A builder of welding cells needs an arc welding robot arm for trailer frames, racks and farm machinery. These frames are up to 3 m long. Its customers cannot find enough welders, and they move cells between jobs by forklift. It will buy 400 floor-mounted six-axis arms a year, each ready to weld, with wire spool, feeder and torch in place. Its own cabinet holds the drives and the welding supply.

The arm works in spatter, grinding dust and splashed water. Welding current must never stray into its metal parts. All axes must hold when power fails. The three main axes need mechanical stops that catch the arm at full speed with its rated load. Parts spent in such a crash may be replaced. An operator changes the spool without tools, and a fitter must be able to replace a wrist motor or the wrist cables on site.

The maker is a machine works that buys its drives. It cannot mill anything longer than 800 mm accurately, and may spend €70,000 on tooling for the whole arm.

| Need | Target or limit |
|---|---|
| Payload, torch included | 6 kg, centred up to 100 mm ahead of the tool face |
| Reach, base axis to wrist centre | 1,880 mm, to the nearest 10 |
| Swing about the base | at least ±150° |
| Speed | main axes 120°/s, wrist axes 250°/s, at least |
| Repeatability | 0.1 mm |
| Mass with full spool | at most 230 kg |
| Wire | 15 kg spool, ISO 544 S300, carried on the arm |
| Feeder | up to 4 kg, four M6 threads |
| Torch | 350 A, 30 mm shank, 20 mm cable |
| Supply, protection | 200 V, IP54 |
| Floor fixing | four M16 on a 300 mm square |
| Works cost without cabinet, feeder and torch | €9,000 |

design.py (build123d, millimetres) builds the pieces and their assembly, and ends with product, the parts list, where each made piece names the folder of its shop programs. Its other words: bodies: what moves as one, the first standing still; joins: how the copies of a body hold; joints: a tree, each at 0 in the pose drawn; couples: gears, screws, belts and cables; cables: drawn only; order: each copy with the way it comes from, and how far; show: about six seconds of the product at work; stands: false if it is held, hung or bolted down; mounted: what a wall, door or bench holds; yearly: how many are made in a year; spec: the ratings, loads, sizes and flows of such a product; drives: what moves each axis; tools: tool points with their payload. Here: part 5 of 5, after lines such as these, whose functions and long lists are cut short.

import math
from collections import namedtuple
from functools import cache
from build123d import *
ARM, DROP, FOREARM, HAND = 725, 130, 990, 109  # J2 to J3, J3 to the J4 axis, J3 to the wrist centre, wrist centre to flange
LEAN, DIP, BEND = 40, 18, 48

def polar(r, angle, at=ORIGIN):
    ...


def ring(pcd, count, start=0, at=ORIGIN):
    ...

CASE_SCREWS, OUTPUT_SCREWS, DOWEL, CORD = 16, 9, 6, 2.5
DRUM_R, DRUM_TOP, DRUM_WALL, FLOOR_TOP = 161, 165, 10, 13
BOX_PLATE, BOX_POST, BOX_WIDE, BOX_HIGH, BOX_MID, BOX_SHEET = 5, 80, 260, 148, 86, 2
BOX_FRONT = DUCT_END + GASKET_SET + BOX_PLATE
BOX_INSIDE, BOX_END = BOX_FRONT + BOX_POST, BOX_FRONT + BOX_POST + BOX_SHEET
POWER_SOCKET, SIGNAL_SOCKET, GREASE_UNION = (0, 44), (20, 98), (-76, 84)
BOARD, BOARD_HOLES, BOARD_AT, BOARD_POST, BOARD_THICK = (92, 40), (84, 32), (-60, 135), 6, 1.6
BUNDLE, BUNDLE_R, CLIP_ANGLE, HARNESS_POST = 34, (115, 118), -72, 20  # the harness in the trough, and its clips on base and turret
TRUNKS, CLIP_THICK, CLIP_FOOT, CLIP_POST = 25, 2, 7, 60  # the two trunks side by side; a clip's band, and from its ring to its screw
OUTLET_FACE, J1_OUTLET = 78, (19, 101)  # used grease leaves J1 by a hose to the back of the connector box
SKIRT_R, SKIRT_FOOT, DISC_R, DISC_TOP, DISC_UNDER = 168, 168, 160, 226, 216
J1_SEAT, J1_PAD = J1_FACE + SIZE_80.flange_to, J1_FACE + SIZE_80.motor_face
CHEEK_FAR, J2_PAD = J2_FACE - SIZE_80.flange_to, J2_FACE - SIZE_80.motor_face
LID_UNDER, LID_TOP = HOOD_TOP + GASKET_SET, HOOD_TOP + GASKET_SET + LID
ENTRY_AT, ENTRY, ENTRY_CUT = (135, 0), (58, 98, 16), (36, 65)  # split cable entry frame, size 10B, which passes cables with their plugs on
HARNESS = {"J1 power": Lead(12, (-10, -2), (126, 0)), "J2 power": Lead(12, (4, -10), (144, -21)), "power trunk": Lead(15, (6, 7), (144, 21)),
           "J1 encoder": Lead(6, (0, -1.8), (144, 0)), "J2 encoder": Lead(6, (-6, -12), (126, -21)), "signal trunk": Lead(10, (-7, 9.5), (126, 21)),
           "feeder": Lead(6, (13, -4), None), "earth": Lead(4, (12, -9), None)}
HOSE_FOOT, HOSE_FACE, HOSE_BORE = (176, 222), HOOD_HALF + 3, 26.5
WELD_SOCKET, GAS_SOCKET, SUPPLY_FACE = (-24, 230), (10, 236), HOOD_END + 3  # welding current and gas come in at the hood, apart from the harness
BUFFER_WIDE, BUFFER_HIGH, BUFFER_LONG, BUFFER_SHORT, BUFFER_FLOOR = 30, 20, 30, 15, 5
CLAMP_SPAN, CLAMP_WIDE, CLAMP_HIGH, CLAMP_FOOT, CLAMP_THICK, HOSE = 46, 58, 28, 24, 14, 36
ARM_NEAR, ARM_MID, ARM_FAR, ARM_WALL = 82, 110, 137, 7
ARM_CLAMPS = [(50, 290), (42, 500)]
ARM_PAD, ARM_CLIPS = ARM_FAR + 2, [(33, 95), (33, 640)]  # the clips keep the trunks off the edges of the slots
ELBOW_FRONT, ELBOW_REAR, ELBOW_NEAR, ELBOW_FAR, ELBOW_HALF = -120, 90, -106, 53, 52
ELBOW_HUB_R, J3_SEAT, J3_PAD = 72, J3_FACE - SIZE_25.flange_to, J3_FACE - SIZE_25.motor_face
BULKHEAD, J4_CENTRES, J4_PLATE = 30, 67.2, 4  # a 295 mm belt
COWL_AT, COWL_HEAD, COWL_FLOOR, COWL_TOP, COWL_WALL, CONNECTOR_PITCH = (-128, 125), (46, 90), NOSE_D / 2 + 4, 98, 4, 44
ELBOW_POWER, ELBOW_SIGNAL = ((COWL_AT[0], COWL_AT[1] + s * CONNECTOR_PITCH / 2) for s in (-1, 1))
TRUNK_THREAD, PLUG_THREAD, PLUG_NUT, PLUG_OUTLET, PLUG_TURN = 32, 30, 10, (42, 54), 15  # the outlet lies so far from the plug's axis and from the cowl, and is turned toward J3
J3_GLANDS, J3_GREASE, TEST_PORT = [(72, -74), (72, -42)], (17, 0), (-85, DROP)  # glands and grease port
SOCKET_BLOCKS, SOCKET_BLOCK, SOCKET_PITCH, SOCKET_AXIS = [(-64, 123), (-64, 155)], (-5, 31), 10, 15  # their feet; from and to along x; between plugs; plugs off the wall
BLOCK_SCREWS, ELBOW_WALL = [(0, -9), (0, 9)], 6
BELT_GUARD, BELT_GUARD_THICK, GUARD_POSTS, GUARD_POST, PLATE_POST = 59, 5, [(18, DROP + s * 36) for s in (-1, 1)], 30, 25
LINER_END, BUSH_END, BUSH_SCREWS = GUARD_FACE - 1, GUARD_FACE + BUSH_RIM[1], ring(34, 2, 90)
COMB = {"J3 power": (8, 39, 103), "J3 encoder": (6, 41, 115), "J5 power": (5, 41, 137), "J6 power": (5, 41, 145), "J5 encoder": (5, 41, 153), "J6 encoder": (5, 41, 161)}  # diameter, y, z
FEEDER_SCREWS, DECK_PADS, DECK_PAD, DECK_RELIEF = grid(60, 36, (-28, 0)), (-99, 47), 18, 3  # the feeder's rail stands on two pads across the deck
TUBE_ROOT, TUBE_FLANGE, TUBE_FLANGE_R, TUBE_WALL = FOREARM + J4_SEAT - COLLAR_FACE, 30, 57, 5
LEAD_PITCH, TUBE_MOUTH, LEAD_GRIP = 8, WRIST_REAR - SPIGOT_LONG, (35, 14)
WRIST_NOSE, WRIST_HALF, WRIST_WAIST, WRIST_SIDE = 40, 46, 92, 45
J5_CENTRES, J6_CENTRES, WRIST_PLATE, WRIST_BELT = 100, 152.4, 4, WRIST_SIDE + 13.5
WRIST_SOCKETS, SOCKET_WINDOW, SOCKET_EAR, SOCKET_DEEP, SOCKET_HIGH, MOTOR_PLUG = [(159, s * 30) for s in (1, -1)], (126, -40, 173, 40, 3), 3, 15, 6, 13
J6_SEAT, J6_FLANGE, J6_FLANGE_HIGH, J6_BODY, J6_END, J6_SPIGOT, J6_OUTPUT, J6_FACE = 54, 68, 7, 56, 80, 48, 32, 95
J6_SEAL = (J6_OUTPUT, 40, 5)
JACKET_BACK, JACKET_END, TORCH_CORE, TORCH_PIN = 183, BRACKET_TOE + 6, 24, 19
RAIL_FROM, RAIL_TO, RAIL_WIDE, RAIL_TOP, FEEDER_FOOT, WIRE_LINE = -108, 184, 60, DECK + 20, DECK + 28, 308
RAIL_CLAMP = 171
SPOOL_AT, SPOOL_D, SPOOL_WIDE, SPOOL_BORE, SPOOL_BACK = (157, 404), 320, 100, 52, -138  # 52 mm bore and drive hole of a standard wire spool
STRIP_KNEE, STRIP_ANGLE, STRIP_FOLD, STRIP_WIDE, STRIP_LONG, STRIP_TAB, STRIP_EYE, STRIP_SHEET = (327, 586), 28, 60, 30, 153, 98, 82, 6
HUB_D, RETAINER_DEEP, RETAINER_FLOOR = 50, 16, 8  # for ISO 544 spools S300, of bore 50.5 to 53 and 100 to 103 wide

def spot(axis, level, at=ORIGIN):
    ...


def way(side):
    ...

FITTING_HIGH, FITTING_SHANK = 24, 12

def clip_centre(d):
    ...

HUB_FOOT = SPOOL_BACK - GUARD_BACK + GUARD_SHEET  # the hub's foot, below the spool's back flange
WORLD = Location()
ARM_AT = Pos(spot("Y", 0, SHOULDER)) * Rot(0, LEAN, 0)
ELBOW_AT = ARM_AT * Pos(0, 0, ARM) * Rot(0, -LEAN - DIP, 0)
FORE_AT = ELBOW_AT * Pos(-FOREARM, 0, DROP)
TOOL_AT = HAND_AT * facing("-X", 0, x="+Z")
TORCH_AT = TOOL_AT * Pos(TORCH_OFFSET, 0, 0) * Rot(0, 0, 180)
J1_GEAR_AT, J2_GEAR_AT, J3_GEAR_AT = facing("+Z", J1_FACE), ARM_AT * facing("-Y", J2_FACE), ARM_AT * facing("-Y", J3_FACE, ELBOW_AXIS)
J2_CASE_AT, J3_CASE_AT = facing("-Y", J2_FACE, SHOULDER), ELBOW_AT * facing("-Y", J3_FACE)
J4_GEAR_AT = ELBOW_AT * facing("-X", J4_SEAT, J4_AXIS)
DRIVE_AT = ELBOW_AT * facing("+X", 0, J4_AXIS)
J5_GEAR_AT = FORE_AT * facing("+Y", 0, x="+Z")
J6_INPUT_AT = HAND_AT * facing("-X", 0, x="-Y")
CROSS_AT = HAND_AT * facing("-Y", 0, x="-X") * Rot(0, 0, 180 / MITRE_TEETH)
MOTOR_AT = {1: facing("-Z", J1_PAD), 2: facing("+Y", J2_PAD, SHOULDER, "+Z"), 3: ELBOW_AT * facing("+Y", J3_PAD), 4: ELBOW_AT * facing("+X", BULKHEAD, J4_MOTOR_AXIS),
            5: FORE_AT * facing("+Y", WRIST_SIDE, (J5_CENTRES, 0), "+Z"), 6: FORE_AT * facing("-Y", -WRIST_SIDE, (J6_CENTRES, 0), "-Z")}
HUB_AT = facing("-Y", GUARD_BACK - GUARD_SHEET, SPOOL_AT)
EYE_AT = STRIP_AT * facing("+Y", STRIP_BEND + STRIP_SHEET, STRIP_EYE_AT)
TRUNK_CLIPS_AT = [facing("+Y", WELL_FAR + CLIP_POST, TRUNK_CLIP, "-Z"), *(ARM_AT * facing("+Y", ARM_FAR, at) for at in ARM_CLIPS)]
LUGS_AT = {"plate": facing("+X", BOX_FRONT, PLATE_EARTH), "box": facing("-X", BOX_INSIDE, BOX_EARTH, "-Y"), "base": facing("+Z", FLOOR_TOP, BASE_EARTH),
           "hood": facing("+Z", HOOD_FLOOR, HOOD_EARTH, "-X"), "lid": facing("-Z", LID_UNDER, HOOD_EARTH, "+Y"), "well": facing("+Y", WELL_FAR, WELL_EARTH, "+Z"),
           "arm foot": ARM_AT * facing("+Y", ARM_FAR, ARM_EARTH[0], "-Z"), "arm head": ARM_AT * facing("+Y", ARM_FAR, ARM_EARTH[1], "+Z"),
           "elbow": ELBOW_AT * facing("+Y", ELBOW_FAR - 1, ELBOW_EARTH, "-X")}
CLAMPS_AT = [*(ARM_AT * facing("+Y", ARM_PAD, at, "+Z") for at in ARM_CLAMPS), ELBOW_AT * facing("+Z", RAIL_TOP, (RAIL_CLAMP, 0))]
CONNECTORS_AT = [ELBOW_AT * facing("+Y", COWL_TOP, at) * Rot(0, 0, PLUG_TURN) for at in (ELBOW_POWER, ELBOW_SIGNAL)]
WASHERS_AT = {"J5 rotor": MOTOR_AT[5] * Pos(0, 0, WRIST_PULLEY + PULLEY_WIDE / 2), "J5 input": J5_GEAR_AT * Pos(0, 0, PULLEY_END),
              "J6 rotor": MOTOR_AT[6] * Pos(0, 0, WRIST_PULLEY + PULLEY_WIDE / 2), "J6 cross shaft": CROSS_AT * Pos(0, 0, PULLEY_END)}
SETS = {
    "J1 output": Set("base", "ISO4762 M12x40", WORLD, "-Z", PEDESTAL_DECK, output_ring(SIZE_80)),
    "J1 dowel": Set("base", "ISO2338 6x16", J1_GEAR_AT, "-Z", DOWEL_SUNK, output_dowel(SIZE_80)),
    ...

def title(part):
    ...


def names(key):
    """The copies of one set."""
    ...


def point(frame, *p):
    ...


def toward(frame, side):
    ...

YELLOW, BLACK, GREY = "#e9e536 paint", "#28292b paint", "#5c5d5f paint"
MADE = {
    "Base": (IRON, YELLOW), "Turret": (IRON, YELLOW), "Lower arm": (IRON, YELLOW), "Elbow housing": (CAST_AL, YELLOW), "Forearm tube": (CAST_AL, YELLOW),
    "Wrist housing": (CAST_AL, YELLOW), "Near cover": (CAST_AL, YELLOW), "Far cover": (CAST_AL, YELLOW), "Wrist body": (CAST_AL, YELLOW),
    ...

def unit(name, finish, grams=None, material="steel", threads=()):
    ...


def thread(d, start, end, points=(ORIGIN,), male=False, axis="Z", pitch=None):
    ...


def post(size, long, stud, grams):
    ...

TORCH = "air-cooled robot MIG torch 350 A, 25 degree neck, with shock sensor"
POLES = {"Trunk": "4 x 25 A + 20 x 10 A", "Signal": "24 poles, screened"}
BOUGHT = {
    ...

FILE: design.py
    **{f"J{k} belt": unit(f"toothed belt HTD {long}-5M-9", "black rubber", long // 25, "rubber") for k, long in ((4, 295), (5, 340), (6, 465))},
    **{f"Tube bearing {side}": unit("ball bearing 6806-2RS C3 30x42x7", "steel", grams) for side, grams in (("inner", 10), ("outer", 16))},
    **{f"Support bearing {side}": unit("ball bearing 6905-2RS C3 25x42x9", "steel", grams) for side, grams in (("inner", 15), ("outer", 27))},
    **{f"Cross bearing {side}": unit("ball bearing 688-2RS C3 8x16x5", "steel", grams) for side, grams in (("inner", 1.5), ("outer", 2.5))},
    **{f"Lip seal {bore}": unit(f"radial lip seal {bore}x{across}x{wide} FKM", "black rubber", None, "rubber FKM") for bore, across, wide in ((40, 55, 8), (30, 45, 7), J6_SEAL)},
    **{f"O-ring {bore}": {"bought": f"ORING {bore}x{CORD}"} for bore in (156, 109, 56, 46, 43)},
    "V-ring": unit("V-ring axial lip seal, NBR, 280 free, for 306 mm", "black rubber", None, "rubber NBR"),
    "Collar V-ring": unit("V-ring axial lip seal, FKM, 99 free, for 106 mm", "black rubber", None, "rubber FKM"),
    **{f"{name} buffer": unit(f"urethane buffer block {BUFFER_WIDE} x {BUFFER_HIGH} x {long}, 75 Shore D, counterbored for M5 with a steel insert", "#d8c440 plastic", None, "urethane rubber")
       for name, long in (("Long", BUFFER_LONG), ("Short", BUFFER_SHORT))},
    "Lead grip": unit("rubber multiple grommet 35 for four 5 mm cables, slit", "black rubber", None, "rubber NBR"),
    "Box post": post(6, BOX_POST, 14, 52), "Clip post": post(8, CLIP_POST, 10, 66), "Harness post": post(8, HARNESS_POST, 10, 21), "Guard post": post(5, GUARD_POST, 10, 13), "Plate post": post(5, PLATE_POST, 14, 11),
    "Board post": unit("hexagon spacer M3 x 6, male and female", "brass", 1.3, "brass", thread(3, 0, -4, male=True) + thread(3, BOARD_POST, 1)),
    "Harness clip": unit("rubber-lined cable clamp 34 (P-clip)", "zinc steel", 26),
    "Trunk clip": unit("rubber-lined cable clamp 25 (P-clip)", "zinc steel", 20),
    **{f"Insulating bush M{d}": unit(f"insulating shoulder bush M{d}, glass-epoxy with a bonded steel washer", "brown plastic", grams, "FR4") for d, grams in ((4, 0.9), (6, 2))},
    "Insulating pin": unit("zirconia dowel pin 4 x 20", "white plastic", 1.5, "ceramic"),
    **{f"Nut M{d}": {"bought": f"ISO4032 M{d}"} for d in (4, 5)},
    "Earth lug": unit("ring terminal M5 with toothed lock washer", "brass", 2, "brass"),
    "Panel socket": unit("heavy-duty keyed connector size 24B, bulkhead housing with three modules of 3 x 40 A + 4 x 10 A and two of 8 x 16 A", GREY, 380, "aluminium"),
    "Signal socket": unit("heavy-duty keyed connector size 24B, bulkhead housing with a 64-pole insert, 10 A", GREY, 320, "aluminium"),
    **{f"{name} connector": unit(f"keyed round bulkhead connector M32, {poles}", "nickel", 90, "brass", thread(TRUNK_THREAD, 0, -FITTING_SHANK, male=True) + thread(PLUG_THREAD, FITTING_HIGH, 7, male=True))
       for name, poles in POLES.items()},
    **{f"{name} plug": unit(f"keyed angled round plug with coupling nut and cable gland, {poles}", "nickel", 170, "zinc", thread(PLUG_THREAD, PLUG_NUT, FITTING_HIGH)) for name, poles in POLES.items()},
    "Socket block": unit("block of three keyed, latching six-pole connectors, 10 A", "white plastic", 18, "PA6", thread(3, 0, 8, BLOCK_SCREWS)),
    "Wrist socket": unit("panel block of two keyed six-pole sockets for crimp contacts, 250 V 5 A", "white plastic", 8, "PA6"),
    "Motor plug": unit("keyed, latching six-pole plug, 250 V 5 A", "white plastic", 2, "PA6"),
    "Cable entry": unit("split cable entry frame size 10B with six strain-relief grommets, IP54", "black plastic", 95, "PA6"),
    "Welding socket": unit("insulated welding current feed-through M20, 400 A", "black plastic", 120, "brass", thread(20, 0, -FITTING_SHANK, male=True)),
    "Grease outlet": unit("straight hose fitting M8", "brass", 12, "brass", thread(8, 0, -FITTING_SHANK, male=True)),
    "Grease union": unit("bulkhead union M16 with cap, for a grease hose", "brass", 55, "brass", thread(16, 0, -FITTING_SHANK, male=True)),
    "Gas union": unit("bulkhead union M16 for shielding gas hose", "brass", 45, "brass", thread(16, 0, -FITTING_SHANK, male=True)),
    "Hose gland": unit("straight gland M32 for corrugated hose 36", "black plastic", 35, "PA6", thread(32, 0, -FITTING_SHANK, male=True)),
    "Conduit connector": unit("quick connector M6 for wire conduit, with insulating PTFE liner", "nickel", 10, "brass", thread(6, 0, -STRIP_SHEET, male=True)),
    "Cable gland": unit("cable gland M20 for 6 to 12 mm", "black plastic", 9, "PA6", thread(20, 0, -FITTING_SHANK, male=True)),
    "Panel nut M16": unit("lock nut M16 x 1.5", "nickel", None, "brass", thread(16, 0, 4)),
    "Wire feeder": unit("four-roll wire feeder 24 V 80 W with gas valve, for 0.9 to 1.2 mm wire", "#d3d5d9 paint", 3800, "aluminium", thread(6, FEEDER_FOOT, FEEDER_FOOT + 11, FEEDER_SCREWS)),
    "Wire spool": {**unit("spool with 15 kg of 1.2 mm welding wire", "#6f6f6d plastic", 15800), "prop": True},
    "Hub spindle": unit("spool hub 50 mm with drag brake", "zinc steel", 420, threads=thread(6, 0, 9, ring(54, 4, 45))),
    "Hub sleeve": unit("spool hub 50 mm with drag brake", "black plastic", 230, "PA6", thread(8, SPOOL_WIDE - HUB_FOOT - RETAINER_DEEP, SPOOL_WIDE - HUB_FOOT - 30)),
    "Wing screw": unit("wing screw DIN 316 M8 x 20", "blackened steel", threads=thread(8, 0, -20, male=True)),
    "Cable nut": unit("union nut M24 of the torch cable", "brass", 70, "brass", thread(TORCH_CORE, JACKET_BACK - 10, JACKET_BACK, pitch=1.5)),
    "Torch body": unit(TORCH, "brass", 330, "brass", thread(TORCH_CORE, JACKET_BACK - 9, JACKET_BACK, male=True, pitch=1.5)),
    "Torch jacket": unit(TORCH, "#c9cbd2 plastic", 30, "FR4"), "Shock sensor": unit(TORCH, "aluminium", 210, "aluminium"),
    "Torch insulator": unit(TORCH, "black plastic", 60, "bakelite"), "Neck nut": unit(TORCH, "brass", 130, "brass"), "Torch neck": unit(TORCH, "black paint", 110, "copper"),
    "Nozzle holder": unit(TORCH, "brass", 60, "brass"), "Gas nozzle": unit(TORCH, "chrome", 55, "copper"), "Contact tip": unit(TORCH, "copper", 13, "copper"),
    **{title(s.part): {"bought": s.part, **({"finish": YELLOW} if key == "tube" else {})} for key, s in SETS.items()},
}


def ones(*pieces):
    return [p if p.rpartition("-")[2].isdigit() else p + "-1" for p in pieces]


def many(piece, *numbers):
    return [f"{piece}-{k}" for k in numbers]


def lugs(*places):
    return many("Earth lug", *(list(LUGS_AT).index(place) + 1 for place in places))


def housing(name, k=1):
    return [f"{name} motor {part}-{k}" for part in ("stator", "brake", "encoder")]


def motor(name, k=1):
    return [*housing(name, k), f"{name} motor rotor-{k}"]


TORCH_PARTS = ones("Torch body", "Torch jacket", "Shock sensor", "Torch insulator", "Neck nut", "Torch neck", "Nozzle holder", "Gas nozzle", "Contact tip")
TOOL_BUSHES, FEEDER_BUSHES = many("Insulating bush M4", *range(1, 7)), many("Insulating bush M6", *range(1, 5))
MOTOR_PLUGS = many("Motor plug", 1, 2, 3, 4)
BODIES = {
    "base": ones("Base", "Stop block", *many("Stop pad", 1, 2), "V-ring-1", "Duct gasket", "Box plate", "Box gasket", "Connector box", "Battery board", "J1 reducer output", "O-ring 56-1", "Grease outlet", "Grease union",
                 "Panel nut M16", "Nut M5", *many("Nut M4", *range(1, 9)), *lugs("plate", "box", "base"), "Harness clip-1", *many("Box post", 1, 2, 3, 4), *many("Board post", 1, 2, 3, 4), "Panel socket", "Signal socket"),
    "turret": ones("Turret", "J1 reducer case", "J2 reducer case", *housing("J1"), *housing("J2"), *many("Lip seal 40", 1, 2), *many("O-ring 156", 1, 2), "Stop pin", *many("Long buffer", 1, 2), "Lid gasket", "Hood lid",
                   "Cable entry", "Welding socket", "Gas union", "Hose gland", "Harness post", "Clip post", "Harness clip-2", "Trunk clip-1", *lugs("hood", "lid", "well"), "Nut M5-2",
                   "Spool bracket", "Guard back", "Guard band", "Guide strip", "Conduit connector", "Hub spindle"),
    "lower arm": ones("Lower arm", "J2 reducer output", "J3 reducer output", "O-ring 56-2", "O-ring 46", *many("Hose clamp", 1, 2, 3, 4), *many("Trunk clip", 2, 3), *lugs("arm foot", "arm head")),
    "elbow": ones("Elbow housing", "J3 reducer case", *housing("J3"), "Lip seal 30", "O-ring 109", "Long buffer-3", "Short buffer", *many("Socket block", 1, 2),
                  "Cowl gasket", "Connector cowl", "Trunk connector", "Signal connector", "Trunk plug", "Signal plug", "Liner bush",
                  "Side gasket", "Side cover", *many("Cable gland", 1, 2), "J4 reducer case", "Tube bearing outer", "J4 belt", "J4 motor plate", *housing("J4"), *many("Guard post", 1, 2), "Plate post", "Belt guard",
                  "Rear gasket", "Rear plate", "Feeder bracket", "Feeder insulator", "Wire feeder", *many("Hose clamp", 5, 6), *lugs("elbow"), *FEEDER_BUSHES),
    "forearm": ones("J4 reducer output", "Forearm collar", "Collar V-ring", "Lead liner", "Forearm tube", "Lead grip", "Wrist housing", *housing("Wrist", 1), *housing("Wrist", 2), *many("Wrist motor plate", 1, 2), "J5 belt", "J6 belt",
                    "J5 reducer case", "Bearing sleeve", *many("Wrist socket", 1, 2), *MOTOR_PLUGS, "Near gasket", "Far gasket", "Near cover", "Far cover", "Support bearing outer"),
    "wrist": ones("Wrist body", "O-ring 43", "J5 reducer output", "Trunnion", "Support bearing inner", "Circlip", *many("Cross bearing outer", 1, 2), "J6 reducer case", "Seal cap", "Lip seal 32"),
    "flange": ones("Tool flange", "J6 reducer output", "Insulating disc", "Insulating pin", *TOOL_BUSHES, "Torch bracket", "Torch clamp", "Cable nut", *TORCH_PARTS),
    **{f"J{k} rotor": ones(f"J{k} motor rotor", f"J{k} input gear") for k in (1, 2, 3)},
    "J4 input": ones("J4 wave generator", "Drive tube", "Tube bearing inner", "Tube key", "J4 tube pulley"), "J4 rotor": ones("J4 motor rotor", "J4 motor pulley", "End washer M5"),
    "J5 input": ones("J5 wave generator", "Wrist pulley-1", "End washer M3-2"), "J5 rotor": ones("Wrist motor rotor-1", "J5 motor pulley", "End washer M3-1"),
    "J6 input": ones("J6 wave generator", "Mitre gear-2", "Gear pin-2"),
    "J6 cross shaft": ones("Cross shaft", "Mitre gear-1", "Gear pin-1", *many("Cross bearing inner", 1, 2), "Inner spacer", "Spacer sleeve", "Cross key", "Wrist pulley-2", "End washer M3-4"),
    "J6 rotor": ones("Wrist motor rotor-2", "J6 motor pulley", "End washer M3-3"), "spool": ones("Hub sleeve", "Wire spool", "Spool retainer", "Wing screw"),
}
for key, fastening in SETS.items():
    BODIES[fastening.body] += names(key)


def hinge(name, on, moves, frame, side, level=0, limits=None, **more):
    return {"name": name, "type": "hinge", "on": on, "moves": moves, "at": point(frame, *spot(side, level)), "axis": toward(frame, side), **({"range": list(limits)} if limits else {}), **more}


FOLD = LEAN + DIP  # the forearm, below square to the lower arm
# The ranges are the controller's, which also bars the poses where the tool would meet the base or the floor.
# The stop pin of J1 and the buffers of J2 and J3 are met about a degree past them; the wrist axes have no stops.
JOINTS = [
    hinge("J1", "base", "turret", WORLD, "+Z", J1_SEAT, (-170, 170)),
    hinge("J2", "turret", "lower arm", ARM_AT, "-Y", CHEEK_FAR, (LEAN - 80, LEAN + 155)),
    hinge("J3", "lower arm", "elbow", ELBOW_AT, "+Y", J3_SEAT, (FOLD - 85, FOLD + 170)),
    hinge("J4", "elbow", "forearm", J4_GEAR_AT, "+Z", 10, (-150, 150)),
    hinge("J5", "forearm", "wrist", FORE_AT, "+Y", 0, (BEND - 130, BEND + 105)),
    hinge("J6", "wrist", "flange", TOOL_AT, "+Z", 72, (-220, 220)),
    *(hinge(f"J{k} rotor", on, f"J{k} rotor", MOTOR_AT[k], "+Z") for k, on in enumerate(("turret", "turret", "elbow", "elbow", "forearm", "forearm"), 1)),
    hinge("J4 input", "elbow", "J4 input", DRIVE_AT, "+Z", BULKHEAD - 3),
    hinge("J5 input", "forearm", "J5 input", J5_GEAR_AT, "+Z", WRIST_SIDE),
    hinge("J6 input", "wrist", "J6 input", J6_INPUT_AT, "+Z", J6_SEAT),
    hinge("J6 cross shaft", "wrist", "J6 cross shaft", CROSS_AT, "+Z", 32),
    hinge("spool", "turret", "spool", HUB_AT, "+Z", 50, holds_by=["Hub spindle-1", "Hub sleeve-1"]),
]
# The J4 gear turns its circular spline, so that 50:1 as sold gives 51.
# The J6 belt lies on the forearm, so its motor also makes 28/36 of a turn with each turn of J5; the couples leave that out
COUPLES = [
    *({"follows": f"J{k} rotor", "drive": f"J{k}", "ratio": ratio, "between": ones(f"J{k} input gear", f"J{k} reducer output"), "unit": True} for k, ratio in ((1, 101), (2, -129), (3, -81))),
    *({"follows": f"J{k} input", "drive": f"J{k}", "ratio": ratio, "between": ones(f"J{k} wave generator", f"J{k} reducer output"), "unit": True} for k, ratio in ((4, -51), (5, -80), (6, -50))),
    {"follows": "J4 rotor", "drive": "J4 input", "between": ones("J4 motor pulley", "J4 tube pulley"), "belt": "J4 belt-1"},
    {"follows": "J5 rotor", "drive": "J5 input", "between": ones("J5 motor pulley", "Wrist pulley-1"), "belt": "J5 belt-1"},
    {"follows": "J6 cross shaft", "drive": "J6 input", "ratio": -1, "between": many("Mitre gear", 1, 2)},
    {"follows": "J6 rotor", "drive": "J6 cross shaft", "between": ones("J6 motor pulley", "Wrist pulley-2"), "belt": "J6 belt-1"},
]
# Each rating is the lower of the reducer's own and of the motor's torque through the gearing at 75 to 80%.
# The forearm hangs on the J4 reducer's bearing, which is rated 258 N m in service. With the rated load and the arm out, its moment in N m is 112 + 19.6 a2 + 11.3 a3 upright
# and 21.3 a1 sideways, a1 to a3 being the accelerations of J1 to J3. The controller holds each to its limit, and when they move together the sum of their shares of it to 1,
# which gives 250 N m at most; where centrifugal and Coriolis forces would add to that, it slows the path.
ACCELERATION = {1: 10, 2: 7, 3: 12}  # rad/s2
DRIVES = [{"joint": f"J{k}", "by": [f"{name} motor stator-{copy}", f"{name} motor rotor-{copy}"], "rated": rated, "peak": peak, "speed": speed, "brake": True, **({"with": "J5"} if k == 6 else {}),
           **({"accel": round(math.degrees(ACCELERATION[k]))} if k in ACCELERATION else {})}
          for k, (name, copy, rated, peak, speed) in enumerate((("J1", 1, 515, 1550, 172), ("J2", 1, 784, 1960, 139), ("J3", 1, 245, 612, 259),
                                                                ("J4", 1, 39, 98, 294), ("Wrist", 1, 15, 29, 294), ("Wrist", 2, 7, 23, 427)), 1)]
DOWELS_IN = {**{f"J{k} dowel": f"J{k} reducer output" for k in (1, 2, 3)}, "tube dowel": "Forearm collar", "wrist dowel": "Forearm tube", "clamp dowels": "Torch clamp", "torch pin": "Torch clamp"}
JOINS = [[*ones(a, b), how] for a, b, how in (
    ("Stop pin", "Turret", "press"), ("Lip seal 40-1", "Turret", "press"), ("Lip seal 40-2", "Turret", "press"), ("Lip seal 30", "Elbow housing", "press"), ("Lip seal 32", "Seal cap", "press"),
    *((f"Stop pad-{k}", "Stop block", "glue") for k in (1, 2)),  # contact adhesive
    ("V-ring-1", "Base", "press"), ("Collar V-ring", "Forearm collar", "press"), ("Lead grip", "Forearm tube", "press"), *((f"Gear pin-{k}", f"Mitre gear-{k}", "press") for k in (1, 2)),
    ("Tube bearing inner", "Drive tube", "press"), ("Support bearing inner", "Trunnion", "press"), ("Circlip", "Trunnion", "snap"),
    ("Cross bearing outer-1", "Trunnion", "press"), *((f"Cross bearing inner-{k}", "Cross shaft", "press") for k in (1, 2)),
    *((motor_plug, f"Wrist socket-{k // 2 + 1}", "snap") for k, motor_plug in enumerate(MOTOR_PLUGS)),
    ("Insulating pin", "Tool flange", "press"),  # and caught between two blind holes
    ("Lead liner", "Forearm collar", "glue"),  # epoxy
    ("Guard band", "Guard back", "weld"),  # TIG stitches
    *((dowel, piece, "press") for key, piece in DOWELS_IN.items() for dowel in names(key)))]  # dowels are m6 in H7 holes, and drawn at their nominal size


def put(copies, frame=None, side=None, travel=None, **more):
    copies = [copies] if isinstance(copies, str) else copies
    return {"put": [c if c[0] == "@" else ones(c)[0] for c in copies], **({"from": toward(frame, side), "travel": travel} if frame is not None else {}), **more}


def moves(frame, *legs):
    """The way out of its place for a piece that goes round a corner."""
    return [[round(long * v, 3) for v in toward(frame, side)] for side, long in legs]


def drive(*keys, travel=60):
    return [put(names(key), SETS[key].frame, SETS[key].side, travel) for key in keys]


def group(name, *steps):
    return {"group": name, "steps": [s for step in steps for s in (step if isinstance(step, list) else [step])]}


def geared_motor(k, seal):
    return [put(seal, MOTOR_AT[k], "-Z", 260), group(f"J{k} motor", put(motor(f"J{k}")), put(f"J{k} input gear", MOTOR_AT[k], "+Z", 70), drive(f"J{k} gear")),
            put(f"@J{k} motor", MOTOR_AT[k], "-Z", 360), *drive(f"J{k} motor", travel=260)]


def reducer(k, frame, case_seal, face_seal):
    return [group(f"J{k} reducer", put(ones(f"J{k} reducer case", f"J{k} reducer output")), drive(f"J{k} dowel"), put(case_seal, in_place="opened"), put(face_seal, frame, "-Z", 20)),
            put(f"@J{k} reducer", frame, "-Z", 90), *drive(f"J{k} case")]


def hose_clamp_steps(k):
    return [put(f"Hose clamp-{2 * k - 1}", CLAMPS_AT[k - 1], "+Z", 60), put(f"Hose clamp-{2 * k}", CLAMPS_AT[k - 1], "+Z", 60), *drive(f"clamp {k}", travel=80)]


def buffer_steps(k, block):
    return [put(block, WORLD, "+Y", 40), *drive(f"buffer {k}")]


def earth_steps(lug, travel=30):
    return [put(lugs(lug), LUGS_AT[lug], "+Z", travel), *drive(f"{lug} earth", travel=travel)]


def pulley_steps(body, wheel):
    return [put(wheel, WASHERS_AT[body], "+Z", 30), put(f"End washer M3-{list(WASHERS_AT).index(body) + 1}", WASHERS_AT[body], "+Z", 30), *drive(f"{body} pulley")]


def wrist_motor_steps(k, driven):
    n, at = k - 4, MOTOR_AT[k]
    return [group(f"J{k} motor", put(motor("Wrist", n)), put(f"Wrist motor plate-{n}", at, "+Z", 30), drive(f"J{k} motor", travel=120), pulley_steps(f"J{k} rotor", f"J{k} motor pulley")),
            put(f"@J{k} motor", at, "+Z", 130), group(f"J{k} belt", put(f"Wrist pulley-{n}"), put(f"J{k} belt", in_place="wound")), *pulley_steps(driven, f"@J{k} belt"), *drive(f"J{k} plate")]


# Each stage has one pulley without rims. Its belt is hung on the rimmed pulley on the bench and goes in with it, sideways over the plain one, while the motor plate
# is loose and slid in; the motor is then drawn back to tension it, and the plate screwed down.
# The forearm's harness is a part of its own. It is pulled in from the wrist, on a draw wire that is laid through the liner before the tube goes on, or on the old harness;
# its bare crimp contacts are then latched into their plugs at the elbow, and the slit grip is closed round it and pushed home.
ORDER = group(
    "robot", put("Base"), drive("floor plugs", travel=80), put("Grease outlet", path=moves(WORLD, ("+X", 40), ("-Z", 30), ("+X", 110))), earth_steps("base", 170),
    group("stop block", put("Stop block"), put("Stop pad-1", WORLD, "+Y", 60), put("Stop pad-2", WORLD, "-Y", 60)), put("@stop block", WORLD, "+Z", 60), drive("stop block"),
    put("Harness clip-1", WORLD, "+Z", 170), drive("base clip", travel=170), put("V-ring-1", WORLD, "+Z", 30),
    group("turret", put("Turret"), drive("J1 grease", "tie plugs", travel=110), earth_steps("hood", 90), earth_steps("well"),
          reducer(1, J1_GEAR_AT, "O-ring 156-1", "O-ring 56-1"), put("Stop pin", WORLD, "-Z", 60), put("Harness post", WORLD, "-Z", 100),
          put("Harness clip-2", WORLD, "-Z", 90), drive("turret clip", travel=90), buffer_steps(1, "Long buffer-1"), buffer_steps(2, "Long buffer-2")),
    put("@turret", WORLD, "+Z", 100), drive("J1 output", travel=140), geared_motor(1, "Lip seal 40-1"),
    reducer(2, J2_CASE_AT, "O-ring 156-2", "O-ring 56-2"), drive("J2 case grease"), geared_motor(2, "Lip seal 40-2"),
    group("lower arm", put("Lower arm"), put(many("Trunk clip", 2, 3), WORLD, "+Y", 40), drive("trunk clip 2", "trunk clip 3"), earth_steps("arm foot"), earth_steps("arm head")),
    put("@lower arm", WORLD, "+Y", 120), drive("J2 output", "J2 grease"),
    group("elbow", put("Elbow housing"), drive("test plug", "J3 case grease"), earth_steps("elbow"), buffer_steps(3, "Long buffer-3"), buffer_steps(4, "Short buffer"),
          reducer(3, J3_CASE_AT, "O-ring 109", "O-ring 46"), group("cowl", put("Connector cowl"), put(ones("Trunk connector", "Signal connector"), WORLD, "+Y", 40)),
          put("Cowl gasket", WORLD, "+Y", 40), put("@cowl", WORLD, "+Y", 40), drive("cowl", travel=80),
          [put(f"Socket block-{k}", path=moves(ELBOW_AT, ("+X", 40), ("+Z", rise), ("+Y", 50))) for k, rise in ((1, 20), (2, -12))], drive("socket blocks"),
          group("J4 reducer", put(ones("J4 reducer case", "J4 reducer output", "J4 wave generator")), put("Drive tube", DRIVE_AT, "+Z", 30), drive("drive tube", travel=170)),
          put("@J4 reducer", J4_GEAR_AT, "+Z", 210), drive("J4 case"), put(ones("Tube bearing inner", "Tube bearing outer"), DRIVE_AT, "+Z", 80),
          put("Tube key", path=moves(ELBOW_AT, ("+Y", 10), ("+X", 60))),
          group("J4 motor", put(motor("J4")), put("J4 motor plate", MOTOR_AT[4], "+Z", 40), drive("J4 motor", travel=150), put("J4 motor pulley", MOTOR_AT[4], "+Z", 30),
                put("End washer M5", MOTOR_AT[4], "+Z", 30), drive("J4 motor pulley"), put("J4 belt", in_place="wound")),
          put("J4 tube pulley", DRIVE_AT, "+Z", 70), drive("J4 tube pulley", "access plug"), put("@J4 motor", DRIVE_AT, "+Z", 210), drive("J4 plate", travel=90),
          put(ones(*many("Guard post", 1, 2), "Plate post"), DRIVE_AT, "+Z", 80),
          group("belt guard", put("Belt guard"), put("Liner bush", DRIVE_AT, "+Z", 20), drive("liner bush")), put("@belt guard", DRIVE_AT, "+Z", 40), drive("belt guard"),
          put(many("Cable gland", 1, 2), ELBOW_AT, "-Z", 30), geared_motor(3, "Lip seal 30")),
    put("@elbow", WORLD, "-Y", 200), drive("J3 output", "J3 grease"), put(ones("Trunk plug", "Signal plug"), WORLD, "+Y", 80),
    group("collar", put("Forearm collar"), put("Lead liner", J4_GEAR_AT, "-Z", 60), put("Collar V-ring", J4_GEAR_AT, "-Z", 30), drive("tube dowel")), put("@collar", J4_GEAR_AT, "+Z", 260), drive("J4 output"),
    put("Forearm tube", FORE_AT, "-X", 30), drive("tube", "wrist dowel"), put("Wrist housing", FORE_AT, "-X", 30), drive("wrist housing", travel=250), drive("wrist plugs", travel=130),
    put("Lead grip", path=moves(FORE_AT, ("-X", 45), ("+Y", 70))), put(many("Wrist socket", 1, 2), WORLD, "+Y", 40), drive("wrist sockets"),
    group("wrist body", put("Wrist body"), put("O-ring 43", WORLD, "+Y", 20)), put("@wrist body", FORE_AT, "-X", 100), put(ones("J5 reducer case", "J5 reducer output", "J5 wave generator"), WORLD, "+Y", 40), drive("J5 case"), drive("J5 output", travel=90),
    group("J6 reducer", put(ones("J6 reducer case", "J6 reducer output", "J6 wave generator")), put("Mitre gear-2", TOOL_AT, "-Z", 30), put("Gear pin-2", J6_INPUT_AT, "+X", 40)),
    put("@J6 reducer", TOOL_AT, "+Z", 70), drive("J6 case"), group("seal cap", put("Seal cap"), put("Lip seal 32", TOOL_AT, "-Z", 20)), put("@seal cap", TOOL_AT, "+Z", 30), drive("seal cap"),
    group("trunnion", put("Trunnion"), group("cross shaft", put("Cross shaft"), put(ones("Cross bearing inner-1", "Cross bearing outer-1"), CROSS_AT, "+Z", 50), put("Inner spacer", CROSS_AT, "+Z", 50)),
          put("@cross shaft", CROSS_AT, "-Z", 60), put(ones("Cross bearing inner-2", "Cross bearing outer-2"), CROSS_AT, "+Z", 30),
          put("Mitre gear-1", CROSS_AT, "-Z", 30), put("Gear pin-1", CROSS_AT, "+X", 40), put("Spacer sleeve", CROSS_AT, "+Z", 30), put("Cross key", CROSS_AT, "+X", 30)),
    put("@trunnion", WORLD, "-Y", 60), drive("trunnion"), put("Bearing sleeve", WORLD, "-Y", 40), put(ones("Support bearing inner", "Support bearing outer"), WORLD, "-Y", 40),
    put("Circlip", WORLD, "-Y", 30), drive("bearing sleeve"),
    wrist_motor_steps(5, "J5 input"), wrist_motor_steps(6, "J6 cross shaft"), put(MOTOR_PLUGS, WORLD, "+Y", 30),
    put("Far gasket", WORLD, "+Y", 30), put("Far cover", WORLD, "+Y", 40), put("Near gasket", WORLD, "-Y", 30), put("Near cover", WORLD, "-Y", 40),
    drive("far cover", "near cover"), put("Tool flange", TOOL_AT, "+Z", 20), drive("J6 output"), put("Insulating pin", TOOL_AT, "+Z", 30),
    put("Side gasket", WORLD, "+Y", 20), put("Side cover", WORLD, "+Y", 20), drive("side cover"), put("Rear gasket", DRIVE_AT, "+Z", 20), put("Rear plate", DRIVE_AT, "+Z", 20), drive("rear plate"),
    put("Duct gasket", WORLD, "+X", 30), put("Box plate", WORLD, "+X", 30), put("Box gasket", WORLD, "+X", 30), earth_steps("plate"), put(many("Box post", 1, 2, 3, 4), WORLD, "+X", 30),
    put(many("Board post", 1, 2, 3, 4), WORLD, "+X", 100), put("Battery board", WORLD, "+X", 100), drive("board", travel=100),
    group("connector box", put("Connector box"), put(ones("Panel socket", "Signal socket", "Grease union"), WORLD, "+X", 30), drive("sockets"),
          drive("box earth"), put(lugs("box"), WORLD, "-X", 100), put(ones("Panel nut M16", "Nut M5", *many("Nut M4", *range(1, 9))), WORLD, "-X", 100)),
    put("@connector box", WORLD, "+X", 100), drive("box"), put(ones("Welding socket", "Gas union"), WORLD, "+X", 60),
    group("lid", put("Hood lid"), drive("lid earth"), put(lugs("lid"), WORLD, "-Z", 30), put("Nut M5-2", WORLD, "-Z", 30)), put("Lid gasket", WORLD, "+Z", 40), put("@lid", WORLD, "+Z", 40), drive("lid"),
    put("Cable entry", WORLD, "+Z", 40), drive("entry frame"), put("Hose gland", WORLD, "+Y", 40),
    put("Clip post", WORLD, "+Y", 90), put("Trunk clip-1", WORLD, "+Y", 60), drive("trunk clip 1"),
    hose_clamp_steps(1), hose_clamp_steps(2),
    group("spool bracket", put("Spool bracket"), put("Guide strip", WORLD, "+Y", 120), drive("strip"), put("Conduit connector", EYE_AT, "+Z", 20)), put("@spool bracket", WORLD, "-Y", 160), drive("spool bracket"),
    group("guard", put("Guard back"), put("Guard band", WORLD, "-Y", 20)), put("@guard", WORLD, "-Y", 160),
    put(ones("Hub spindle", "Hub sleeve"), WORLD, "-Y", 140), drive("hub"), put("Wire spool", WORLD, "-Y", 140), put("Spool retainer", WORLD, "-Y", 30), put("Wing screw", WORLD, "-Y", 40),
    group("feeder", put("Feeder bracket"), put("Feeder insulator", ELBOW_AT, "+Z", 20), put("Wire feeder", ELBOW_AT, "+Z", 20), put(FEEDER_BUSHES, ELBOW_AT, "-Z", 30), drive("feeder")), put("@feeder", ELBOW_AT, "+Z", 40),
    drive("deck", travel=160), hose_clamp_steps(3), put("Insulating disc", TOOL_AT, "+Z", 20), put("Torch bracket", TOOL_AT, "+Z", 20), put(TOOL_BUSHES, TOOL_AT, "+Z", 20), drive("tool"),
    group("torch clamp", put("Torch clamp"), drive("clamp dowels", "torch pin")), put("@torch clamp", TOOL_AT, "+X", 20), drive("torch clamp"),
    put(TORCH_PARTS, TOOL_AT, "+Z", 60), drive("torch"), put("Cable nut", TOOL_AT, "-Z", 20),
)["steps"]

FRAMES = {"base": WORLD, "turret": WORLD, "lower arm": ARM_AT, "elbow": ELBOW_AT, "forearm": FORE_AT, "flange": TORCH_AT}


def on(body, *stations):
    """Stations of a cable in a body's own frame: x, y, z, and its heading where that is fixed."""
    return [(body, point(FRAMES[body], *s[:3]), toward(FRAMES[body], s[3]) if len(s) > 3 else None) for s in stations]


def cable(d, *runs, finish="black rubber"):
    stations = [s for run in runs for s in run]
    places = [Vector(s[1]) for s in stations]
    legs = [(b - a).normalized() for a, b in zip(places, places[1:])]
    free = [[round(v, 4) for v in (legs[max(k - 1, 0)] + legs[min(k, len(legs) - 1)]).normalized()] for k in range(len(places))]
    return {"d": d, "finish": finish, "through": [[body, at, heading or free[k]] for k, (body, at, heading) in enumerate(stations)]}


LOOP_LOW, LOOP_HIGH, LOOP_BEND = FLOOR_TOP + CLIP_THICK + BUNDLE / 2, DISC_UNDER - HARNESS_POST - CLIP_THICK - BUNDLE / 2, -164  # the loop that rolls round the trough as J1 turns
SOCKET_BACK, ENTRY_TOP, HOSE_START = BOX_END - 16, LID_TOP + ENTRY[2], HOSE_FACE + 18
COWL_INSIDE, GLAND_IN = COWL_TOP - FITTING_SHANK, DROP - ELBOW_HALF + 2 + FITTING_SHANK
GLAND_OUT, J3_PLUG = GLAND_IN - 26, (78, -76, 14)
PLUG_Y, PLUG_ROWS = ELBOW_FAR - ELBOW_WALL - SOCKET_AXIS, [z + k * SOCKET_PITCH for _, z in SOCKET_BLOCKS for k in (-1, 0, 1)]
BLOCK_BACK, BLOCK_FRONT = (SOCKET_BLOCKS[0][0] + x for x in SOCKET_BLOCK)
PLUGS = dict(zip(("J4 power", "J5 power", "J6 power", "J5 encoder", "J6 encoder", "J4 encoder"), PLUG_ROWS))
LINER_BUNDLE, SLACK_WAVE = 3.9, (660, 500, 340)  # the radius that the four wrist leads lie on in the liner, and where they bow out in the forearm
TO_SOCKET = {"power": [(181, -4, 9, (-0.9, 0, 0.8)), (164, 8, 29, (-0.7, 0.8, 0.3))], "encoder": [(179, 5, 11, (-0.8, 0.2, 0.9)), (169, 13, 25, (-0.5, 0.8, 0.6))]}
EARTH = "#9ac928 plastic"
HOSE_LINE, HOSE_END = ARM_PAD + CLAMP_HIGH, (142, 0, RAIL_TOP + CLAMP_HIGH)


def trough(out, up):
    """From the base's clip along the trough's floor, up in a U, and back to the turret's clip; out and up give a cable's place in the bundle."""
    (below, above), low, high, angles = (r + out for r in BUNDLE_R), LOOP_LOW + up, LOOP_HIGH - up, (CLIP_ANGLE, (CLIP_ANGLE + LOOP_BEND) / 2, LOOP_BEND)
    along = lambda r, angle, z, sense: (*polar(r, angle), z, (*polar(sense, angle + 90), 0))
    return (on("base", *(along(below, a, low, -1) for a in angles), (*polar(above, LOOP_BEND - math.degrees((high - low) / 2 / BUNDLE_R[1])), (low + high) / 2, "+Z"))
            + on("turret", *(along(above, a, high, 1) for a in angles[::-1])))


def harness(name, socket, in_base, in_hood, *onward, finish="black rubber"):
    """From a socket of the connector box round the J1 loop into the hood, and out by its grommet if it has one."""
    lead = HARNESS[name]
    grommet = [(*lead.grommet, z, "+Z") for z in (LID_TOP, ENTRY_TOP)] if lead.grommet else []
    return cable(lead.d, on("base", (SOCKET_BACK, *socket, "-X"), *in_base), trough(*lead.place), on("turret", *in_hood, *grommet), *onward, finish=finish)


def in_clip(k, across, up=0):
    """A cable's place in one of the three trunk clips."""
    x, high = clip_centre(TRUNKS)
    return [("lower arm" if k else "turret", point(TRUNK_CLIPS_AT[k], x + across, 0, high + up), toward(TRUNK_CLIPS_AT[k], "-Y" if k else "+Y"))]


def at_lug(body, lug, heading):
    return [(body, point(LUGS_AT[lug], 16, 0, 2.5), toward(LUGS_AT[lug], heading))]


def into_hose(across, up):
    return on("turret", *((HOSE_FOOT[0] + across, y, HOSE_FOOT[1] + up, "+Y") for y in (HOSE_FACE - FITTING_SHANK, HOSE_START)))


def trunk(name, socket, side, rise, loop, elbow_loop):
    """From the hood's lid in a free loop over J2, through the lower arm, and in another over J3. It lies on one side of its clips, and the two trunks change sides in the arm."""
    off, inner = side * (TRUNKS - HARNESS[name].d) / 2, ARM_MID - side * 7
    return (on("turret", *rise) + in_clip(0, -off) + on("turret", *loop) + in_clip(1, off) + on("lower arm", (side * 8, inner, 215, "+Z"), (-side * 8, inner, 525, "+Z"))
            + in_clip(2, -off) + on("lower arm", elbow_loop[0]) + on("elbow", *elbow_loop[1:]) + [("elbow", point(socket, PLUG_OUTLET[0], 0, PLUG_OUTLET[1]), toward(socket, "-X"))])

def in_comb(name, heading="+X"):
    return BELT_GUARD + BELT_GUARD_THICK / 2, *COMB[name][1:], heading


def j3_lead(name, start, ahead, behind, gland, outside):
    """From the elbow's connector through the belt guard's comb, and down through a gland to the J3 motor."""
    return cable(COMB[name][0], on("elbow", start, *ahead, in_comb(name, (1, -0.15, 0)), *behind, (*gland, GLAND_IN, "-Z"), (*gland, GLAND_OUT, "-Z"), *outside))


def wrist_plug(name, y, heading):
    """A place on the axis of a wrist motor's plug."""
    x, z = WRIST_SOCKETS[name.startswith("J6")]
    return x + SOCKET_PITCH / 2 * (-1 if name.endswith("power") else 1), y, z, heading


def forearm_lead(name, bow, in_liner, in_grip, slack):
    """From its plug under the side cover through the comb, round into the liner's bush, in a slack wave down the forearm to the lead grip, and to its socket in the wrist.
    in_liner and in_grip are its angles round the J4 axis, and slack is the wave's radius."""
    (y, z), (grip_y, grip_z), up = polar(LINER_BUNDLE, in_liner), polar(LEAD_PITCH / math.sqrt(2), in_grip), 1 if name.startswith("J5") else -1
    wave = [(x, *polar(slack, angle)) for x, angle in zip(SLACK_WAVE, (in_liner, (in_liner + in_grip) / 2, in_grip))]
    fan = [(x, v, up * w, (dx, dv, up * dw)) for x, v, w, (dx, dv, dw) in TO_SOCKET[name.split()[1]]]
    return cable(COMB[name][0], on("elbow", (BLOCK_FRONT, PLUG_Y, PLUGS[name], "+X"), in_comb(name), *bow, (LINER_END, y, DROP + z, "-X")),
                 on("forearm", (TUBE_ROOT - 10, y, z, "-X"), *wave, *((x, grip_y, grip_z, "-X") for x in (TUBE_MOUTH + LEAD_GRIP[1], TUBE_MOUTH)), *fan, wrist_plug(name, WRIST_SIDE - SOCKET_DEEP, "+Y")))


def flying_lead(name, run, foot):
    """From a wrist motor out through the far wall's opening, and in a half circle under the cover into its plug."""
    start, end, out = spot("Y", WRIST_SIDE + MOTOR_PLUG, foot), Vector(wrist_plug(name, WRIST_SIDE + MOTOR_PLUG, "-Y")[:3]), way("+Y")
    middle, across, r = (start + end) / 2, (end - start).normalized(), (end - start).length / 2
    arch = [(*(middle + (out * sin - across * cos) * r), tuple(out * cos + across * sin)) for cos, sin in (polar(1, 45 * k) for k in range(5))]
    return cable(4, on("forearm", *run, *arch))


# Supply, all from the controller's cabinet and the welding source, which are left out with their breakers and fuses; the cabinet's stop button has the drives brake all axes, and then opens their contactor and drops the brakes.
#   200 V three-phase from six servo drivers, by Panel socket-1: J1 and J2 12 A (36 peak) on 2.5 mm2 and J3 7 A (21) on 1.5 mm2, through its 40 A contacts;
#     J4 2.8 A (8.5), J5 and J6 1 A (3) on 0.5 mm2, through its 16 A contacts
#   24 V 4 A from the brake relays: six brakes, on two cores of each motor's cable, by Panel socket-1
#   5 V 1 A from the drivers' encoder inputs: six encoders on screened RS-485 pairs, by Signal socket-1; 3.6 V from the battery board keeps their turn counts
#   24 V 5 A from the welding source: feeder motor and gas valve, with the shock sensor's contact to the stop input, by Signal socket-1 and the hose
#   350 A at 60% from the welding source: Welding socket-1 on the hood, 95 mm2 through the hose to the feeder, and on in the torch cable; the work lead is the return
#   Shielding gas, 20 l/min: Gas union-1 on the hood, through the hose to the feeder's valve, and on in the torch cable
#   Earth: by Panel socket-1 to the lugs of plate, box, base, hood and lid and to each motor's frame, and on by straps across J2 and J3; the two wrist motors earth the forearm
# J1 and J2 have their own cables from the sockets to the motors' plugs. The trunks take J3 to J6 to the elbow: 21 cores to Trunk connector-1, J3 on its 25 A contacts, and 24 to Signal connector-1.
# From there J3's leads run on to its motor, and those of J4 to J6 end in the socket blocks. J4's flying leads plug in there, and so does the forearm's harness,
# whose four torsion-rated cables end in Wrist socket-1 and -2; the short flying leads of J5 and J6 plug into these.
CABLES = [
    # J1 and J2: power, brake, encoder
    harness("J1 power", (10, 40), [(190, 8, 40), (112, -42, 31)], [(97, -68, 183)], on("turret", (81, 0, 347, "-X"))),
    cable(5, on("turret", (81, -8, 355, "+X"), (100, -18, 376), (68, -30, 396, "-X"))),
    harness("J1 encoder", (0, 90), [(190, -8, 62), (112, -54, 36)], [(115, -66, 182)], on("turret", (128, 0, 396), (61, 0, 443, "-X"))),
    harness("J2 power", (-20, 36), [(194, -29, 27), (111, -67, 26)], [(84, -90, 189), (137, -39, 215)],
            on("turret", (109, -53, 340), (31, -81, 341), (-35, -98, 371), (-67, -124, 450), (-92, -138, 498), (-135, -143, 516, "-X"))),
    cable(5, on("turret", (-165, -163, 520, "-Y"), (-165, -180, 515, (0, -1, -0.4)))),
    harness("J2 encoder", (70, 90), [(189, 30, 27), (114, -48, 23)], [(94, -66, 192)],
            on("turret", (100, -52, 358), (48, -76, 365), (-30, -116, 352), (-72, -172, 398), (-92, -224, 464), (-145, -234, 498, "-X"))),
    # up the lower arm: power and signal trunks
    # The power trunk's J3 loop is 480 mm long from clip to plug, so that it bends on more than 3 diameters over the whole range; the signal trunk crosses outside it
    harness("power trunk", (-44, 50), [(184, -45, 48), (110, -72, 43)], [(127, -54, 172)],
            trunk("power trunk", CONNECTORS_AT[0], 1, [(135, 68, 341), (75, 152, 305)], [(-138, 152, 322), (-168, 152, 402)],
                  [(23, 152, 708, (0.45, 0, 0.9)), (60, 152, -21, (1, 0, 0.25)), (124, 152, 46, "+Z"), (55, 152, 107, "-X"), (-41, 152, 91, (-1, 0, -0.15))])),
    harness("signal trunk", (30, 98), [(190, 14, 77), (117, -43, 44)], [(110, -54, 176)],
            trunk("signal trunk", CONNECTORS_AT[1], -1, [(115, 62, 329), (81, 124, 300)], [(-148, 152, 308), (-184, 152, 404)], [(27, 166, 710, (-0.25, 0.15, 1)), (15, 178, 75, (-0.45, 0, 1))])),
    # in base and hood: feeder control, welding current, gas, used grease, encoder battery
    harness("feeder", (-26, 90), [(190, -58, 64), (107, -82, 34)], [(117, -85, 194), (161, -16, 206), (188, 10, 216)], into_hose(7, 7)),
    cable(18, on("turret", (HOSE_FOOT[0], WELD_SOCKET[0] + 3, WELD_SOCKET[1] - 5, "+Y")), into_hose(0, -4)),
    cable(8, on("turret", (SUPPLY_FACE - FITTING_SHANK, *GAS_SOCKET, "-X"), (HOSE_FOOT[0] - 2, 34, 232, (0, 1, -0.15))), into_hose(-2, 9), finish="blue rubber"),
    cable(8, on("base", (OUTLET_FACE + 14, *J1_OUTLET, "+X"), (176, -30, 94), (BOX_END - FITTING_SHANK, *GREASE_UNION, "+X")), finish="white plastic"),
    cable(3, on("base", (BOX_FRONT + BOARD_POST + BOARD_THICK, BOARD_AT[0] + 36, BOARD_AT[1], "+X"), (SOCKET_BACK, -16, 108, "+X"))),
    # earth: plate, box, base, hood, lid, and the straps across J2 and J3
    cable(4, on("base", (SOCKET_BACK, 50, 56, "-X"), (244, 84, 84), (222, 82, 122)), at_lug("base", "plate", "-X"), finish=EARTH),
    cable(4, on("base", (SOCKET_BACK, -28, 57, "-X"), (250, -50, 90), (270, -64, 130)), at_lug("base", "box", "-X"), finish=EARTH),
    cable(4, on("base", (SOCKET_BACK, 50, 34, "-X"), (170, 66, 24)), at_lug("base", "base", "-X"), finish=EARTH),
    harness("earth", (-44, 32), [(190, -54, 24), (111, -79, 25)], [(125, -67, 195)], at_lug("turret", "hood", "-X"), finish=EARTH),
    cable(3, at_lug("turret", "hood", "+X"), on("turret", (150, -13, 218), (164, 7, 247)), at_lug("turret", "lid", "-X"), finish=EARTH),
    cable(4, at_lug("turret", "well", "+X"), on("turret", (30, 128, 326), (4, 160, 300)), in_clip(0, 4, 8), on("turret", (-147, 162, 312), (-181, 162, 404)), in_clip(1, -4, 8),
          on("lower arm", (24, 156, 136)), at_lug("lower arm", "arm foot", "-X"), finish=EARTH),
    cable(4, at_lug("lower arm", "arm head", "+X"), in_clip(2, 4, 8), on("lower arm", (4, 163, 698)), on("elbow", (-7, 160, 27), (-46, 156, 58), (-110, 146, 60), (-159, 87, 61, "-Y")), at_lug("elbow", "elbow", "-X"), finish=EARTH),
    # J3: the power cores in their sleeve, their screened sheath from the gland on, brake, encoder
    j3_lead("J3 power", (ELBOW_POWER[0] + 4, COWL_INSIDE, ELBOW_POWER[1] - 2, (0.4, -1, 0.3)), [(-97, 55, 111, (0.5, -0.9, 0.1)), (-64, 23, 98), (5, 34, 98)],
            [(80, 28, 104, (0.6, -0.8, 0.1)), (71, -54, 123, (0, -0.9, -0.4))], J3_GLANDS[0], [J3_PLUG]),
    cable(10, on("elbow", *((*J3_GLANDS[0], z, "-Z") for z in (GLAND_IN, GLAND_OUT)), J3_PLUG)),
    cable(5, on("elbow", (78, -92, -10, (0, -1, -0.6)), (76, -119, -26))),
    j3_lead("J3 encoder", (ELBOW_SIGNAL[0] + 4, COWL_INSIDE, ELBOW_SIGNAL[1] - 8, (0.3, -1, 0)), [(-101, 57, 139), (-72, 21, 143), (-39, 17, 144), (22, 35, 118)],
            [(81, 25, 116, (0.5, -1.3, 0.1)), (72, -23, 118, (0, -0.6, -0.2))], J3_GLANDS[1], [(83, -70, 34), (76, -124, 25), (62, -162, 6)]),
    # from the connectors to the socket blocks, and on to J4: power with brake, encoder
    *(cable(4, on("elbow", (x + 4 - 2 * k, COWL_INSIDE, z + 9 + 4 * k, (0.3, -1, 0.1)), (-102, 56, row + 5 * k, (0.7, -0.8, 0)), (BLOCK_BACK, PLUG_Y, row + k * SOCKET_PITCH, "+X")))
      for (x, z), (_, row) in zip((ELBOW_POWER, ELBOW_SIGNAL), SOCKET_BLOCKS) for k in (-1, 0, 1)),
    cable(6, on("elbow", (BLOCK_FRONT, PLUG_Y, PLUGS["J4 power"], "+X"), (-4, 11, 99), (-5, -23, 101), (-6, -33, 125, "+Z"))),
    cable(5, on("elbow", (BLOCK_FRONT, PLUG_Y, PLUGS["J4 encoder"], "+X"), (-12, 10, 168), (-50, -22, 166), (-86, -33, 134, "-Z"))),
    # J5 and J6: the forearm's harness, and the motors' flying leads; power with brake, encoder
    forearm_lead("J5 power", [(76, 35, 136), (81.5, 21.5, 135), (76, 8, 133)], 45, 135, 12),
    forearm_lead("J6 power", [(84, 33, 138, (0.6, -0.8, -0.6)), (85, 16, 129, (-0.4, -0.8, -0.3))], 315, 225, 12),
    forearm_lead("J5 encoder", [(79, 33, 150, (0.7, -0.8, -0.3)), (83, 6, 133, (-0.4, -0.5, -0.4))], -135, 45, 22),
    forearm_lead("J6 encoder", [(80, 33, 158, (0.6, -0.6, -0.3)), (79, 2, 137, (-0.6, -0.4, -0.4))], 135, 315, 22),
    flying_lead("J5 power", [(105, 19, 22.5, (1, 0, 0.2)), (124, 28, 22, (0.6, 0.7, -0.2))], (130, 16)),
    flying_lead("J5 encoder", [(104, -15, 22.5, (1, 0, 0.2)), (128, 1, 29, (0.5, 0.8, 0.2))], (136, 34)),
    flying_lead("J6 power", [(J6_CENTRES - 5, -19, -22.5, (-1, 0, -0.2)), (130, -11, -24, (-0.7, 0.7, 0))], (130, -16)),
    flying_lead("J6 encoder", [(J6_CENTRES - 4, 15, -22.5, (-1, 0, -0.9)), (139, 21, -31, (-0.5, 0.8, -0.5)), (135, 35, -35, (-0.1, 1.1, -0.1))], (136, -34)),
    # the hose, gripped by its three clamps, with a loop for J2 and one for J3, and what comes out of it: welding current, gas, feeder control
    # The J3 loop is 850 mm long, so that it bends on more than 3 diameters over the whole range; its slack bows out to the far side
    cable(HOSE, on("turret", (HOSE_FOOT[0], HOSE_START, HOSE_FOOT[1], "+Y"), (50, 206, 236, "-X"), (-10, 210, 242, (-1, 0, 0.1)), (-124, 210, 357, "+Z")),
          on("lower arm", (ARM_CLAMPS[0][0], HOSE_LINE + 36, 30, "+Z"), *((x, HOSE_LINE, z, "+Z") for x, z in ARM_CLAMPS), (44, 183, 605, (0.04, 0.23, 0.97)), (48, 208, 708, (0.03, 0.25, 0.97))),
          on("elbow", (100, 234, 2, (0.86, 0.17, 0.47)), (195, 233, 50, (0.87, -0.2, 0.45)), (273, 190, 105, (0.55, -0.58, 0.6)), (302, 117, 174, (0, -0.76, 0.65)), (265, 38, 230, (-0.66, -0.65, 0.38)),
             (RAIL_CLAMP, *HOSE_END[1:], "-X"), (*HOSE_END, "-X")), finish="#34342f rubber"),
    cable(HOSE + 4, on("elbow", (RAIL_CLAMP - CLAMP_FOOT / 2, *HOSE_END[1:], "-X"), (*HOSE_END, "-X")), finish="black plastic"),  # its end cuff
    cable(18, on("elbow", (HOSE_END[0] + 10, 4, 247), (112, 22, 236), (62, 41, 241), (18, 38, 262))),
    cable(8, on("elbow", (HOSE_END[0] + 20, -8, 244, "-X"), (112, 2, 229), (76, 22, 229), (52, 29, 250), (42, 30, 284)), finish="blue rubber"),
    cable(6, on("elbow", (HOSE_END[0] + 20, 9, 258, "-X"), (116, 34, 240), (70, 58, 236), (20, 62, 262), (2, 56, 296))),
    # welding wire, its conduit, and the torch cable
    # The conduit is 1.75 m long, for ends that come 1.6 m apart at full reach; folded, its slack bows out to the far side
    cable(1.2, on("turret", (294, -189, 355), tuple(point(EYE_AT, 0, 0, -STRIP_SHEET))), finish="steel"),
    cable(12, on("turret", (*point(EYE_AT, 0, 0, 9), toward(EYE_AT, "+Z")), (494, -121, 696, (0.69, 0.58, 0.43)), (714, 87, 800, (0.65, 0.68, 0.33)), (878, 284, 941, (0.32, 0.59, 0.74))),
          on("elbow", (570, 337, -102, "+Z"), (522, 282, 62, (-0.44, -0.47, 0.76)), (304, 97, 257, (-0.77, -0.53, 0.37)), (73, 0, WIRE_LINE, "-X")), finish="#38383a rubber"),
    cable(20, on("elbow", (-116, 0, WIRE_LINE, "-X"), (-320, 0, 309), (-592, 0, 303), (-832, 0, 279), (-1032, 0, 225)), on("flange", (6, 0, 86), (0, 0, 172, "+Z")), finish="#38383a rubber"),
]

product = {
    "name": "Six-axis arc welding robot, 6 kg, 1,880 mm",
    "yearly": 400,
    "pieces": {**{name: {"folder": name.lower().replace(" ", "_"), "material": material, "finish": finish} for name, (material, finish) in MADE.items()}, **BOUGHT},
    "bodies": BODIES, "joins": JOINS, "joints": JOINTS, "couples": COUPLES, "drives": DRIVES, "order": ORDER, "cables": CABLES,
    "tools": [{"on": "Tool flange-1", "at": point(TOOL_AT, 0, 0, HAND), "payload_kg": 6}],
    "stands": False, "mounted": ["Base-1"],
    "show": [{"move": {"J1": -30, "J2": 50, "J3": 40, "J5": 0}, "seconds": 1.2},
             {"move": {"J1": -24, "J2": 62, "J3": 42, "J4": 25, "J5": -8, "J6": -30}, "seconds": 0.8},
             {"move": {"J1": 24, "J2": 62, "J3": 42, "J4": -25, "J5": -8, "J6": 30, "spool": 120}, "seconds": 2.4, "steady": True},
             {"move": {"J1": 35, "J2": 36, "J3": 62, "J4": -100, "J5": 75, "J6": 200}, "seconds": 1.2},
             {"move": {"J1": 0, "J2": 0, "J3": 0, "J4": 0, "J5": 0, "J6": 0}, "seconds": 1.4}],
    # The mass is an estimate: 180 kg for the bare arm, and 28 kg for feeder, torch, spool holder and a full spool.
    "spec": {"grams": 208000, "volts": 200, "ip": 54},
}
